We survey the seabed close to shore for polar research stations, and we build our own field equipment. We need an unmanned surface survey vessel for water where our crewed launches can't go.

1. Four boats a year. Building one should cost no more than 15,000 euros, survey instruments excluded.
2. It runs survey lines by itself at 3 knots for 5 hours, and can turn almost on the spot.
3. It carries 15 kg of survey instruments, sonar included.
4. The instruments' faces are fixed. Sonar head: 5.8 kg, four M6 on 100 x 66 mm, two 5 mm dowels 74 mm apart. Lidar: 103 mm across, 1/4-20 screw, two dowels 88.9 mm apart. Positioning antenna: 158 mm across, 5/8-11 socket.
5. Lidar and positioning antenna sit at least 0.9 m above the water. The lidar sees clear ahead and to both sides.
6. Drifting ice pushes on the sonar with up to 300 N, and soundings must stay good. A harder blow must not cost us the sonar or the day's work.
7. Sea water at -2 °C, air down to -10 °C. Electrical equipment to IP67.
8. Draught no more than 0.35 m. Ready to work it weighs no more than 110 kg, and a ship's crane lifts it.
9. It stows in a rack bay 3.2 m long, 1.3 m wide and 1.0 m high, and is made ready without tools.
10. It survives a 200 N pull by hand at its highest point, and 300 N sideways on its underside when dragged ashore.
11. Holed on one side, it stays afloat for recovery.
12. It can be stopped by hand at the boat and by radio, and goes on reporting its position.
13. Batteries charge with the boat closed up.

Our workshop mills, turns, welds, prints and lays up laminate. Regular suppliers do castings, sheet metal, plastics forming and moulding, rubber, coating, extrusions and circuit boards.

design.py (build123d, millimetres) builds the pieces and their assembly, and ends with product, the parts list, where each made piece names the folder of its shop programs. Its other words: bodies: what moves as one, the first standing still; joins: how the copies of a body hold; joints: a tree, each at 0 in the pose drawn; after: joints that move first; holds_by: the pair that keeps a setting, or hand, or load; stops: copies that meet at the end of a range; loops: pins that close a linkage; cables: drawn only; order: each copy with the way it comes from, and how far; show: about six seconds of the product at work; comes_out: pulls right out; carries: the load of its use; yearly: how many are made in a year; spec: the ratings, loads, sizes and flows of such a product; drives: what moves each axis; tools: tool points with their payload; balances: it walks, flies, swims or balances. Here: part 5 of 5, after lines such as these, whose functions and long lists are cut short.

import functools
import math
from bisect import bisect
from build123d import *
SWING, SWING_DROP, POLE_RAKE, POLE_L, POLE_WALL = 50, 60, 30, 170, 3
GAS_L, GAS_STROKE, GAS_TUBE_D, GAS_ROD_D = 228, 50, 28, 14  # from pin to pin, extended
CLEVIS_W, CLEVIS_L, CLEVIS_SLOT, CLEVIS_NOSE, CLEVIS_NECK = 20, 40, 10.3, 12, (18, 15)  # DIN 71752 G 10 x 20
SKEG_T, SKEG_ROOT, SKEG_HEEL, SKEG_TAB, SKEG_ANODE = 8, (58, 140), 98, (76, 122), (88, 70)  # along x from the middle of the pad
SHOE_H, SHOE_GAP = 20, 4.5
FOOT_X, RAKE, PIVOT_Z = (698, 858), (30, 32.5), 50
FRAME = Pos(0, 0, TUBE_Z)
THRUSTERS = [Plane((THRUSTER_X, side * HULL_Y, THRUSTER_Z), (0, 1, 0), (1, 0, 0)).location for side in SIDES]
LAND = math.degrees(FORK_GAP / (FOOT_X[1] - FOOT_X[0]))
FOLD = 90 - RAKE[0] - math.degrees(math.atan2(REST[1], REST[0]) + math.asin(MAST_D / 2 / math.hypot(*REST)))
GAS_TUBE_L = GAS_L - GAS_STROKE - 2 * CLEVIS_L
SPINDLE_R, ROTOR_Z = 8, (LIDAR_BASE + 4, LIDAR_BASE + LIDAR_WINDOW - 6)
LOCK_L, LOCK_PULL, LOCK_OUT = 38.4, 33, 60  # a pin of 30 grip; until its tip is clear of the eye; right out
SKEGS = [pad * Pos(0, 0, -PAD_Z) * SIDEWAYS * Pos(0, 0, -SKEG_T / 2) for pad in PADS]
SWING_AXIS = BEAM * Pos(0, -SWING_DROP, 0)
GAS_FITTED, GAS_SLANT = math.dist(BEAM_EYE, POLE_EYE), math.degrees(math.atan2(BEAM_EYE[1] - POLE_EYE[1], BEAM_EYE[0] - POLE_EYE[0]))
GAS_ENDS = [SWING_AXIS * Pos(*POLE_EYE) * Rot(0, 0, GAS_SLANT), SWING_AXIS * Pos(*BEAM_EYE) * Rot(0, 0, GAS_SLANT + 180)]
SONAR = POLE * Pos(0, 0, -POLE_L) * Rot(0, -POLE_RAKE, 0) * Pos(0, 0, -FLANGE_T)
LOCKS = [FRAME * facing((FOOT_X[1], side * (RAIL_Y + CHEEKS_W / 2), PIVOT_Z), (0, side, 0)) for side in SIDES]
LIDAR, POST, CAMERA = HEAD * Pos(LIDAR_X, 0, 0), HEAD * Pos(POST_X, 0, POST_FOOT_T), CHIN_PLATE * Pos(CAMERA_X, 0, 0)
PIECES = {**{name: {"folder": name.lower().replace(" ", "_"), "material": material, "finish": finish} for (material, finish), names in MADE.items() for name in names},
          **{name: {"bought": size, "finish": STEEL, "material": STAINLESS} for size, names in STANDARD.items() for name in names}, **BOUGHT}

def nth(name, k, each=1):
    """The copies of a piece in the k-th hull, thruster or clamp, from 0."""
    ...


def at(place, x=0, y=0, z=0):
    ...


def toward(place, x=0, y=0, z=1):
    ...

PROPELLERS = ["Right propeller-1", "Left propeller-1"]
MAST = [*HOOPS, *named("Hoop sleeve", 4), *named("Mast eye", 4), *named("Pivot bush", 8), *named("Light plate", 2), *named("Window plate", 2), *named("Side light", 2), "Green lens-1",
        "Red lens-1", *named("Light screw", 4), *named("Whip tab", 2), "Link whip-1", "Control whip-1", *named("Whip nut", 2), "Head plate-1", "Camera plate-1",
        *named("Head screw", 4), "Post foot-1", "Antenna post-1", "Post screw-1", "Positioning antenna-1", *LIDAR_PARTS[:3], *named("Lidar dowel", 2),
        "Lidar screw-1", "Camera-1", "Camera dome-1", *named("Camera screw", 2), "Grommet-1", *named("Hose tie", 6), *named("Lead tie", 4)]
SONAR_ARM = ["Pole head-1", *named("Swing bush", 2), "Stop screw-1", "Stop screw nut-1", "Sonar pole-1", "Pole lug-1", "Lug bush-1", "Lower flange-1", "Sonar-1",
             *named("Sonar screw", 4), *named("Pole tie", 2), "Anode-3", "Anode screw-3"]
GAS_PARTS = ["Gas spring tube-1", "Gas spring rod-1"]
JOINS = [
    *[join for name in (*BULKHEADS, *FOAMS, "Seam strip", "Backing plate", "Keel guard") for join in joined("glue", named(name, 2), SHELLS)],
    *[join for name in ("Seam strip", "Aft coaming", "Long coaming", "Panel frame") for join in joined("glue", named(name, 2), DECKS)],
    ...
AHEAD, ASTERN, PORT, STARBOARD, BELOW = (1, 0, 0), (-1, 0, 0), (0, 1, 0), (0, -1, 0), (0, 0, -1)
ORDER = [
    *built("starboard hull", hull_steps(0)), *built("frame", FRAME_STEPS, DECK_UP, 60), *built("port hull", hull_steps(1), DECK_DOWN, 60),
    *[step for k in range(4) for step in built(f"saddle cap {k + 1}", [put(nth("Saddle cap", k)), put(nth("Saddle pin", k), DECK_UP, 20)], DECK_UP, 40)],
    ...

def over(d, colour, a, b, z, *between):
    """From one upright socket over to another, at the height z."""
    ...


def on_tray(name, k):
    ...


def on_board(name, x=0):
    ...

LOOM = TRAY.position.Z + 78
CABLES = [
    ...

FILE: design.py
    over(4, "red", on_board("converter"), on_tray("Converter", 3), LOOM - 20), over(4, "red", on_board("sonar"), on_tray("Sonar interface", 1), LOOM + 6),
    over(3, "yellow", on_board("kill"), on_tray("Kill receiver", 3), LOOM - 30), over(4, "grey", on_board("autopilot"), on_tray("Autopilot", 0), LOOM - 30),
    over(4, "red", on_tray("Converter", 0), on_tray("Fuse block", 8), LOOM - 14),
    *[over(3, "red", on_tray("Fuse block", n), on_tray(name, 8 if name == "Network switch" else 2), LOOM - 8 + 4 * n)
      for n, name in enumerate(("Kill receiver", "Positioning receiver", "Link radio", "Network switch", "Survey computer"))],
    *[over(4, "blue", on_tray(name, 3), on_tray("Network switch", n), LOOM + 2 * n) for n, name in enumerate(("Autopilot", "Link radio", "Survey computer", "Sonar interface"))],
    over(3, "grey", on_tray("Positioning receiver", 3), on_tray("Autopilot", 2), LOOM - 24), over(3, "grey", on_tray("Kill receiver", 1), on_tray("Autopilot", 4), LOOM - 18),
    over(3, "grey", on_tray("Positioning receiver", 4), on_tray("Sonar interface", 2), LOOM - 2),  # time pulse
]

ROTORS = ["starboard propeller", "port propeller"]
LOCK_PINS = ["starboard lock pin", "port lock pin"]
FOLD_RANGE = [-round(LAND, 2), round(FOLD, 1)]
GAS_BODIES = ["gas spring tube", "gas spring rod"]
product = {
    "name": "Polar survey catamaran 260C",
    "yearly": 4,
    "pieces": PIECES,
    "bodies": {"boat": ["Hull shell-1"], "mast": MAST, "sonar": SONAR_ARM, "lidar rotor": ["Lidar rotor-1"], **{name: nth("Lock pin", k) for k, name in enumerate(LOCK_PINS)},
               **{name: [GAS_PARTS[k], *nth("Spring pin", k), *nth("Spring clip", k)] for k, name in enumerate(GAS_BODIES)},
               **{name: [*nth("Magnet bell", k), *nth("Shaft", k), *nth("Collar", k), *nth("Collar screw", k), *nth("Thrust runner", k, 2),
                         PROPELLERS[k], *nth("Tail cone", k), *nth("Propeller screw", k, 2)] for k, name in enumerate(ROTORS)}},
    "joins": JOINS,

    "joints": [
        *[{"name": name, "type": "hinge", "on": "boat", "moves": name, "at": at(place), "axis": AHEAD} for name, place in zip(ROTORS, THRUSTERS)],
        *[{"name": name, "type": "slide", "on": "boat", "moves": name, "at": at(place), "axis": toward(place), "range": [0, LOCK_OUT], "comes_out": True}
          for name, place in zip(LOCK_PINS, LOCKS)],
        # Both lock pins hold the mast up; with them drawn, the friction of its pivots keeps it wherever a hand leaves it, unless frost eats the margin; the damper against that isn't drawn yet.
        {"name": "mast fold", "type": "hinge", "on": "boat", "moves": "mast", "at": at(FRAME, FOOT_X[0], 0, PIVOT_Z), "axis": [0, -1, 0], "range": FOLD_RANGE,
         "after": {name: LOCK_PULL for name in LOCK_PINS}, "holds_by": ["Lock pin-1", "Mast eye-3"]},
        # The gas spring, on a lever of 58, holds the pole on its stop screw with 110 N m, and with 98 at -10 C; 300 N of ice give 72 to 91.
        # A harder blow swings the sonar aft, up above the keels; there the spring still has 100 N m, and brings it back.
        {"name": "sonar swing", "type": "hinge", "on": "boat", "moves": "sonar", "at": at(SWING_AXIS), "axis": PORT, "range": [0, SWING], "holds_by": "load"},
        {"name": "gas spring eye", "type": "hinge", "on": "sonar", "moves": GAS_BODIES[0], "at": at(GAS_ENDS[0]), "axis": PORT},
        {"name": "gas spring stroke", "type": "slide", "on": GAS_BODIES[0], "moves": GAS_BODIES[1], "at": at(GAS_ENDS[0], CLEVIS_L + GAS_TUBE_L), "axis": toward(GAS_ENDS[0], -1, 0, 0),
         "range": [round(GAS_FITTED - GAS_L + end, 1) for end in (0, GAS_STROKE)]},
        {"name": "lidar", "type": "hinge", "on": "mast", "moves": "lidar rotor", "at": at(LIDAR, z=ROTOR_Z[0]), "axis": [0, 0, 1]}],
    "loops": [{"between": [GAS_BODIES[1], "boat"], "at": at(GAS_ENDS[1]), "axis": PORT}],
    "stops": [{"joint": "mast fold", "at": FOLD_RANGE[1], "between": ["Rear hoop-1", "Rail end-1"]},
              {"joint": "mast fold", "at": FOLD_RANGE[0], "between": ["Mast eye-3", "Mast foot-3"]},
              *[{"joint": "sonar swing", "at": end, "between": [copy, "Beam lug-1"]} for end, copy in ((0, "Stop screw-1"), (SWING, "Pole head-1"))]],
    "drives": [*[{"joint": name, "by": [*nth("Stator", k), *nth("Magnet bell", k)], "rated": 2, "peak": 3, "speed": 18000, "brake": False} for k, name in enumerate(ROTORS)],
               {"joint": "lidar", "by": ["Lidar base-1", "Lidar rotor-1"], "rated": 0.02, "peak": 0.04, "speed": 3600, "brake": False}],
    "tools": [{"on": "Lower flange-1", "at": at(SONAR), "payload_kg": 15}],  # the payload includes the sonar
    "balances": True,  # it floats with its decks level, about 170 above the water; ashore it stands on its skegs and keel guards, the sonar clear of the ground
    "cables": CABLES,
    "order": ORDER,
    "show": [{"light": True, "seconds": 0.3},
             {"move": {ROTORS[0]: 1440, ROTORS[1]: -1440, "lidar": 720}, "seconds": 2, "steady": True},
             {"move": {ROTORS[0]: 2520, ROTORS[1]: -720, "lidar": 1260}, "seconds": 1.5, "steady": True},
             {"move": {"sonar swing": SWING}, "seconds": 0.4},
             {"move": {"sonar swing": 0, **{name: LOCK_PULL for name in LOCK_PINS}}, "seconds": 0.7},
             {"move": {"mast fold": FOLD_RANGE[1]}, "seconds": 1},
             {"move": {"mast fold": 0}, "seconds": 1},
             {"move": {name: 0 for name in LOCK_PINS}, "seconds": 0.3}],
    "carries": [{"on": ["Centre deck-1"], "newtons": 150}],
    "spec": {"size": [2600, 1140, 1401], "grams": 81000, "volts": 25.6, "watts": 1400, "ip": 67, "hot": {"Heater mat-1": 40, "Heater mat-2": 40},
             "mates": [["Antenna post-1", "5/8-11"], ["Lidar base-1", "1/4-20"]],
             "loads": [{"on": "Motor base-1", "newtons": 110, "way": AHEAD}, {"on": "Sonar-1", "newtons": 300, "way": ASTERN},  # full thrust; floating ice
                       {"on": "Skeg-1", "newtons": 300, "way": [0, 1, 0], "at": at(SKEGS[0], SKEG_ROOT[0], SHOE_H / 2)},  # dragged sideways ashore
                       {"on": "Head plate-1", "newtons": 200, "way": [0, 1, 0]}]},  # a hand on the masthead
}
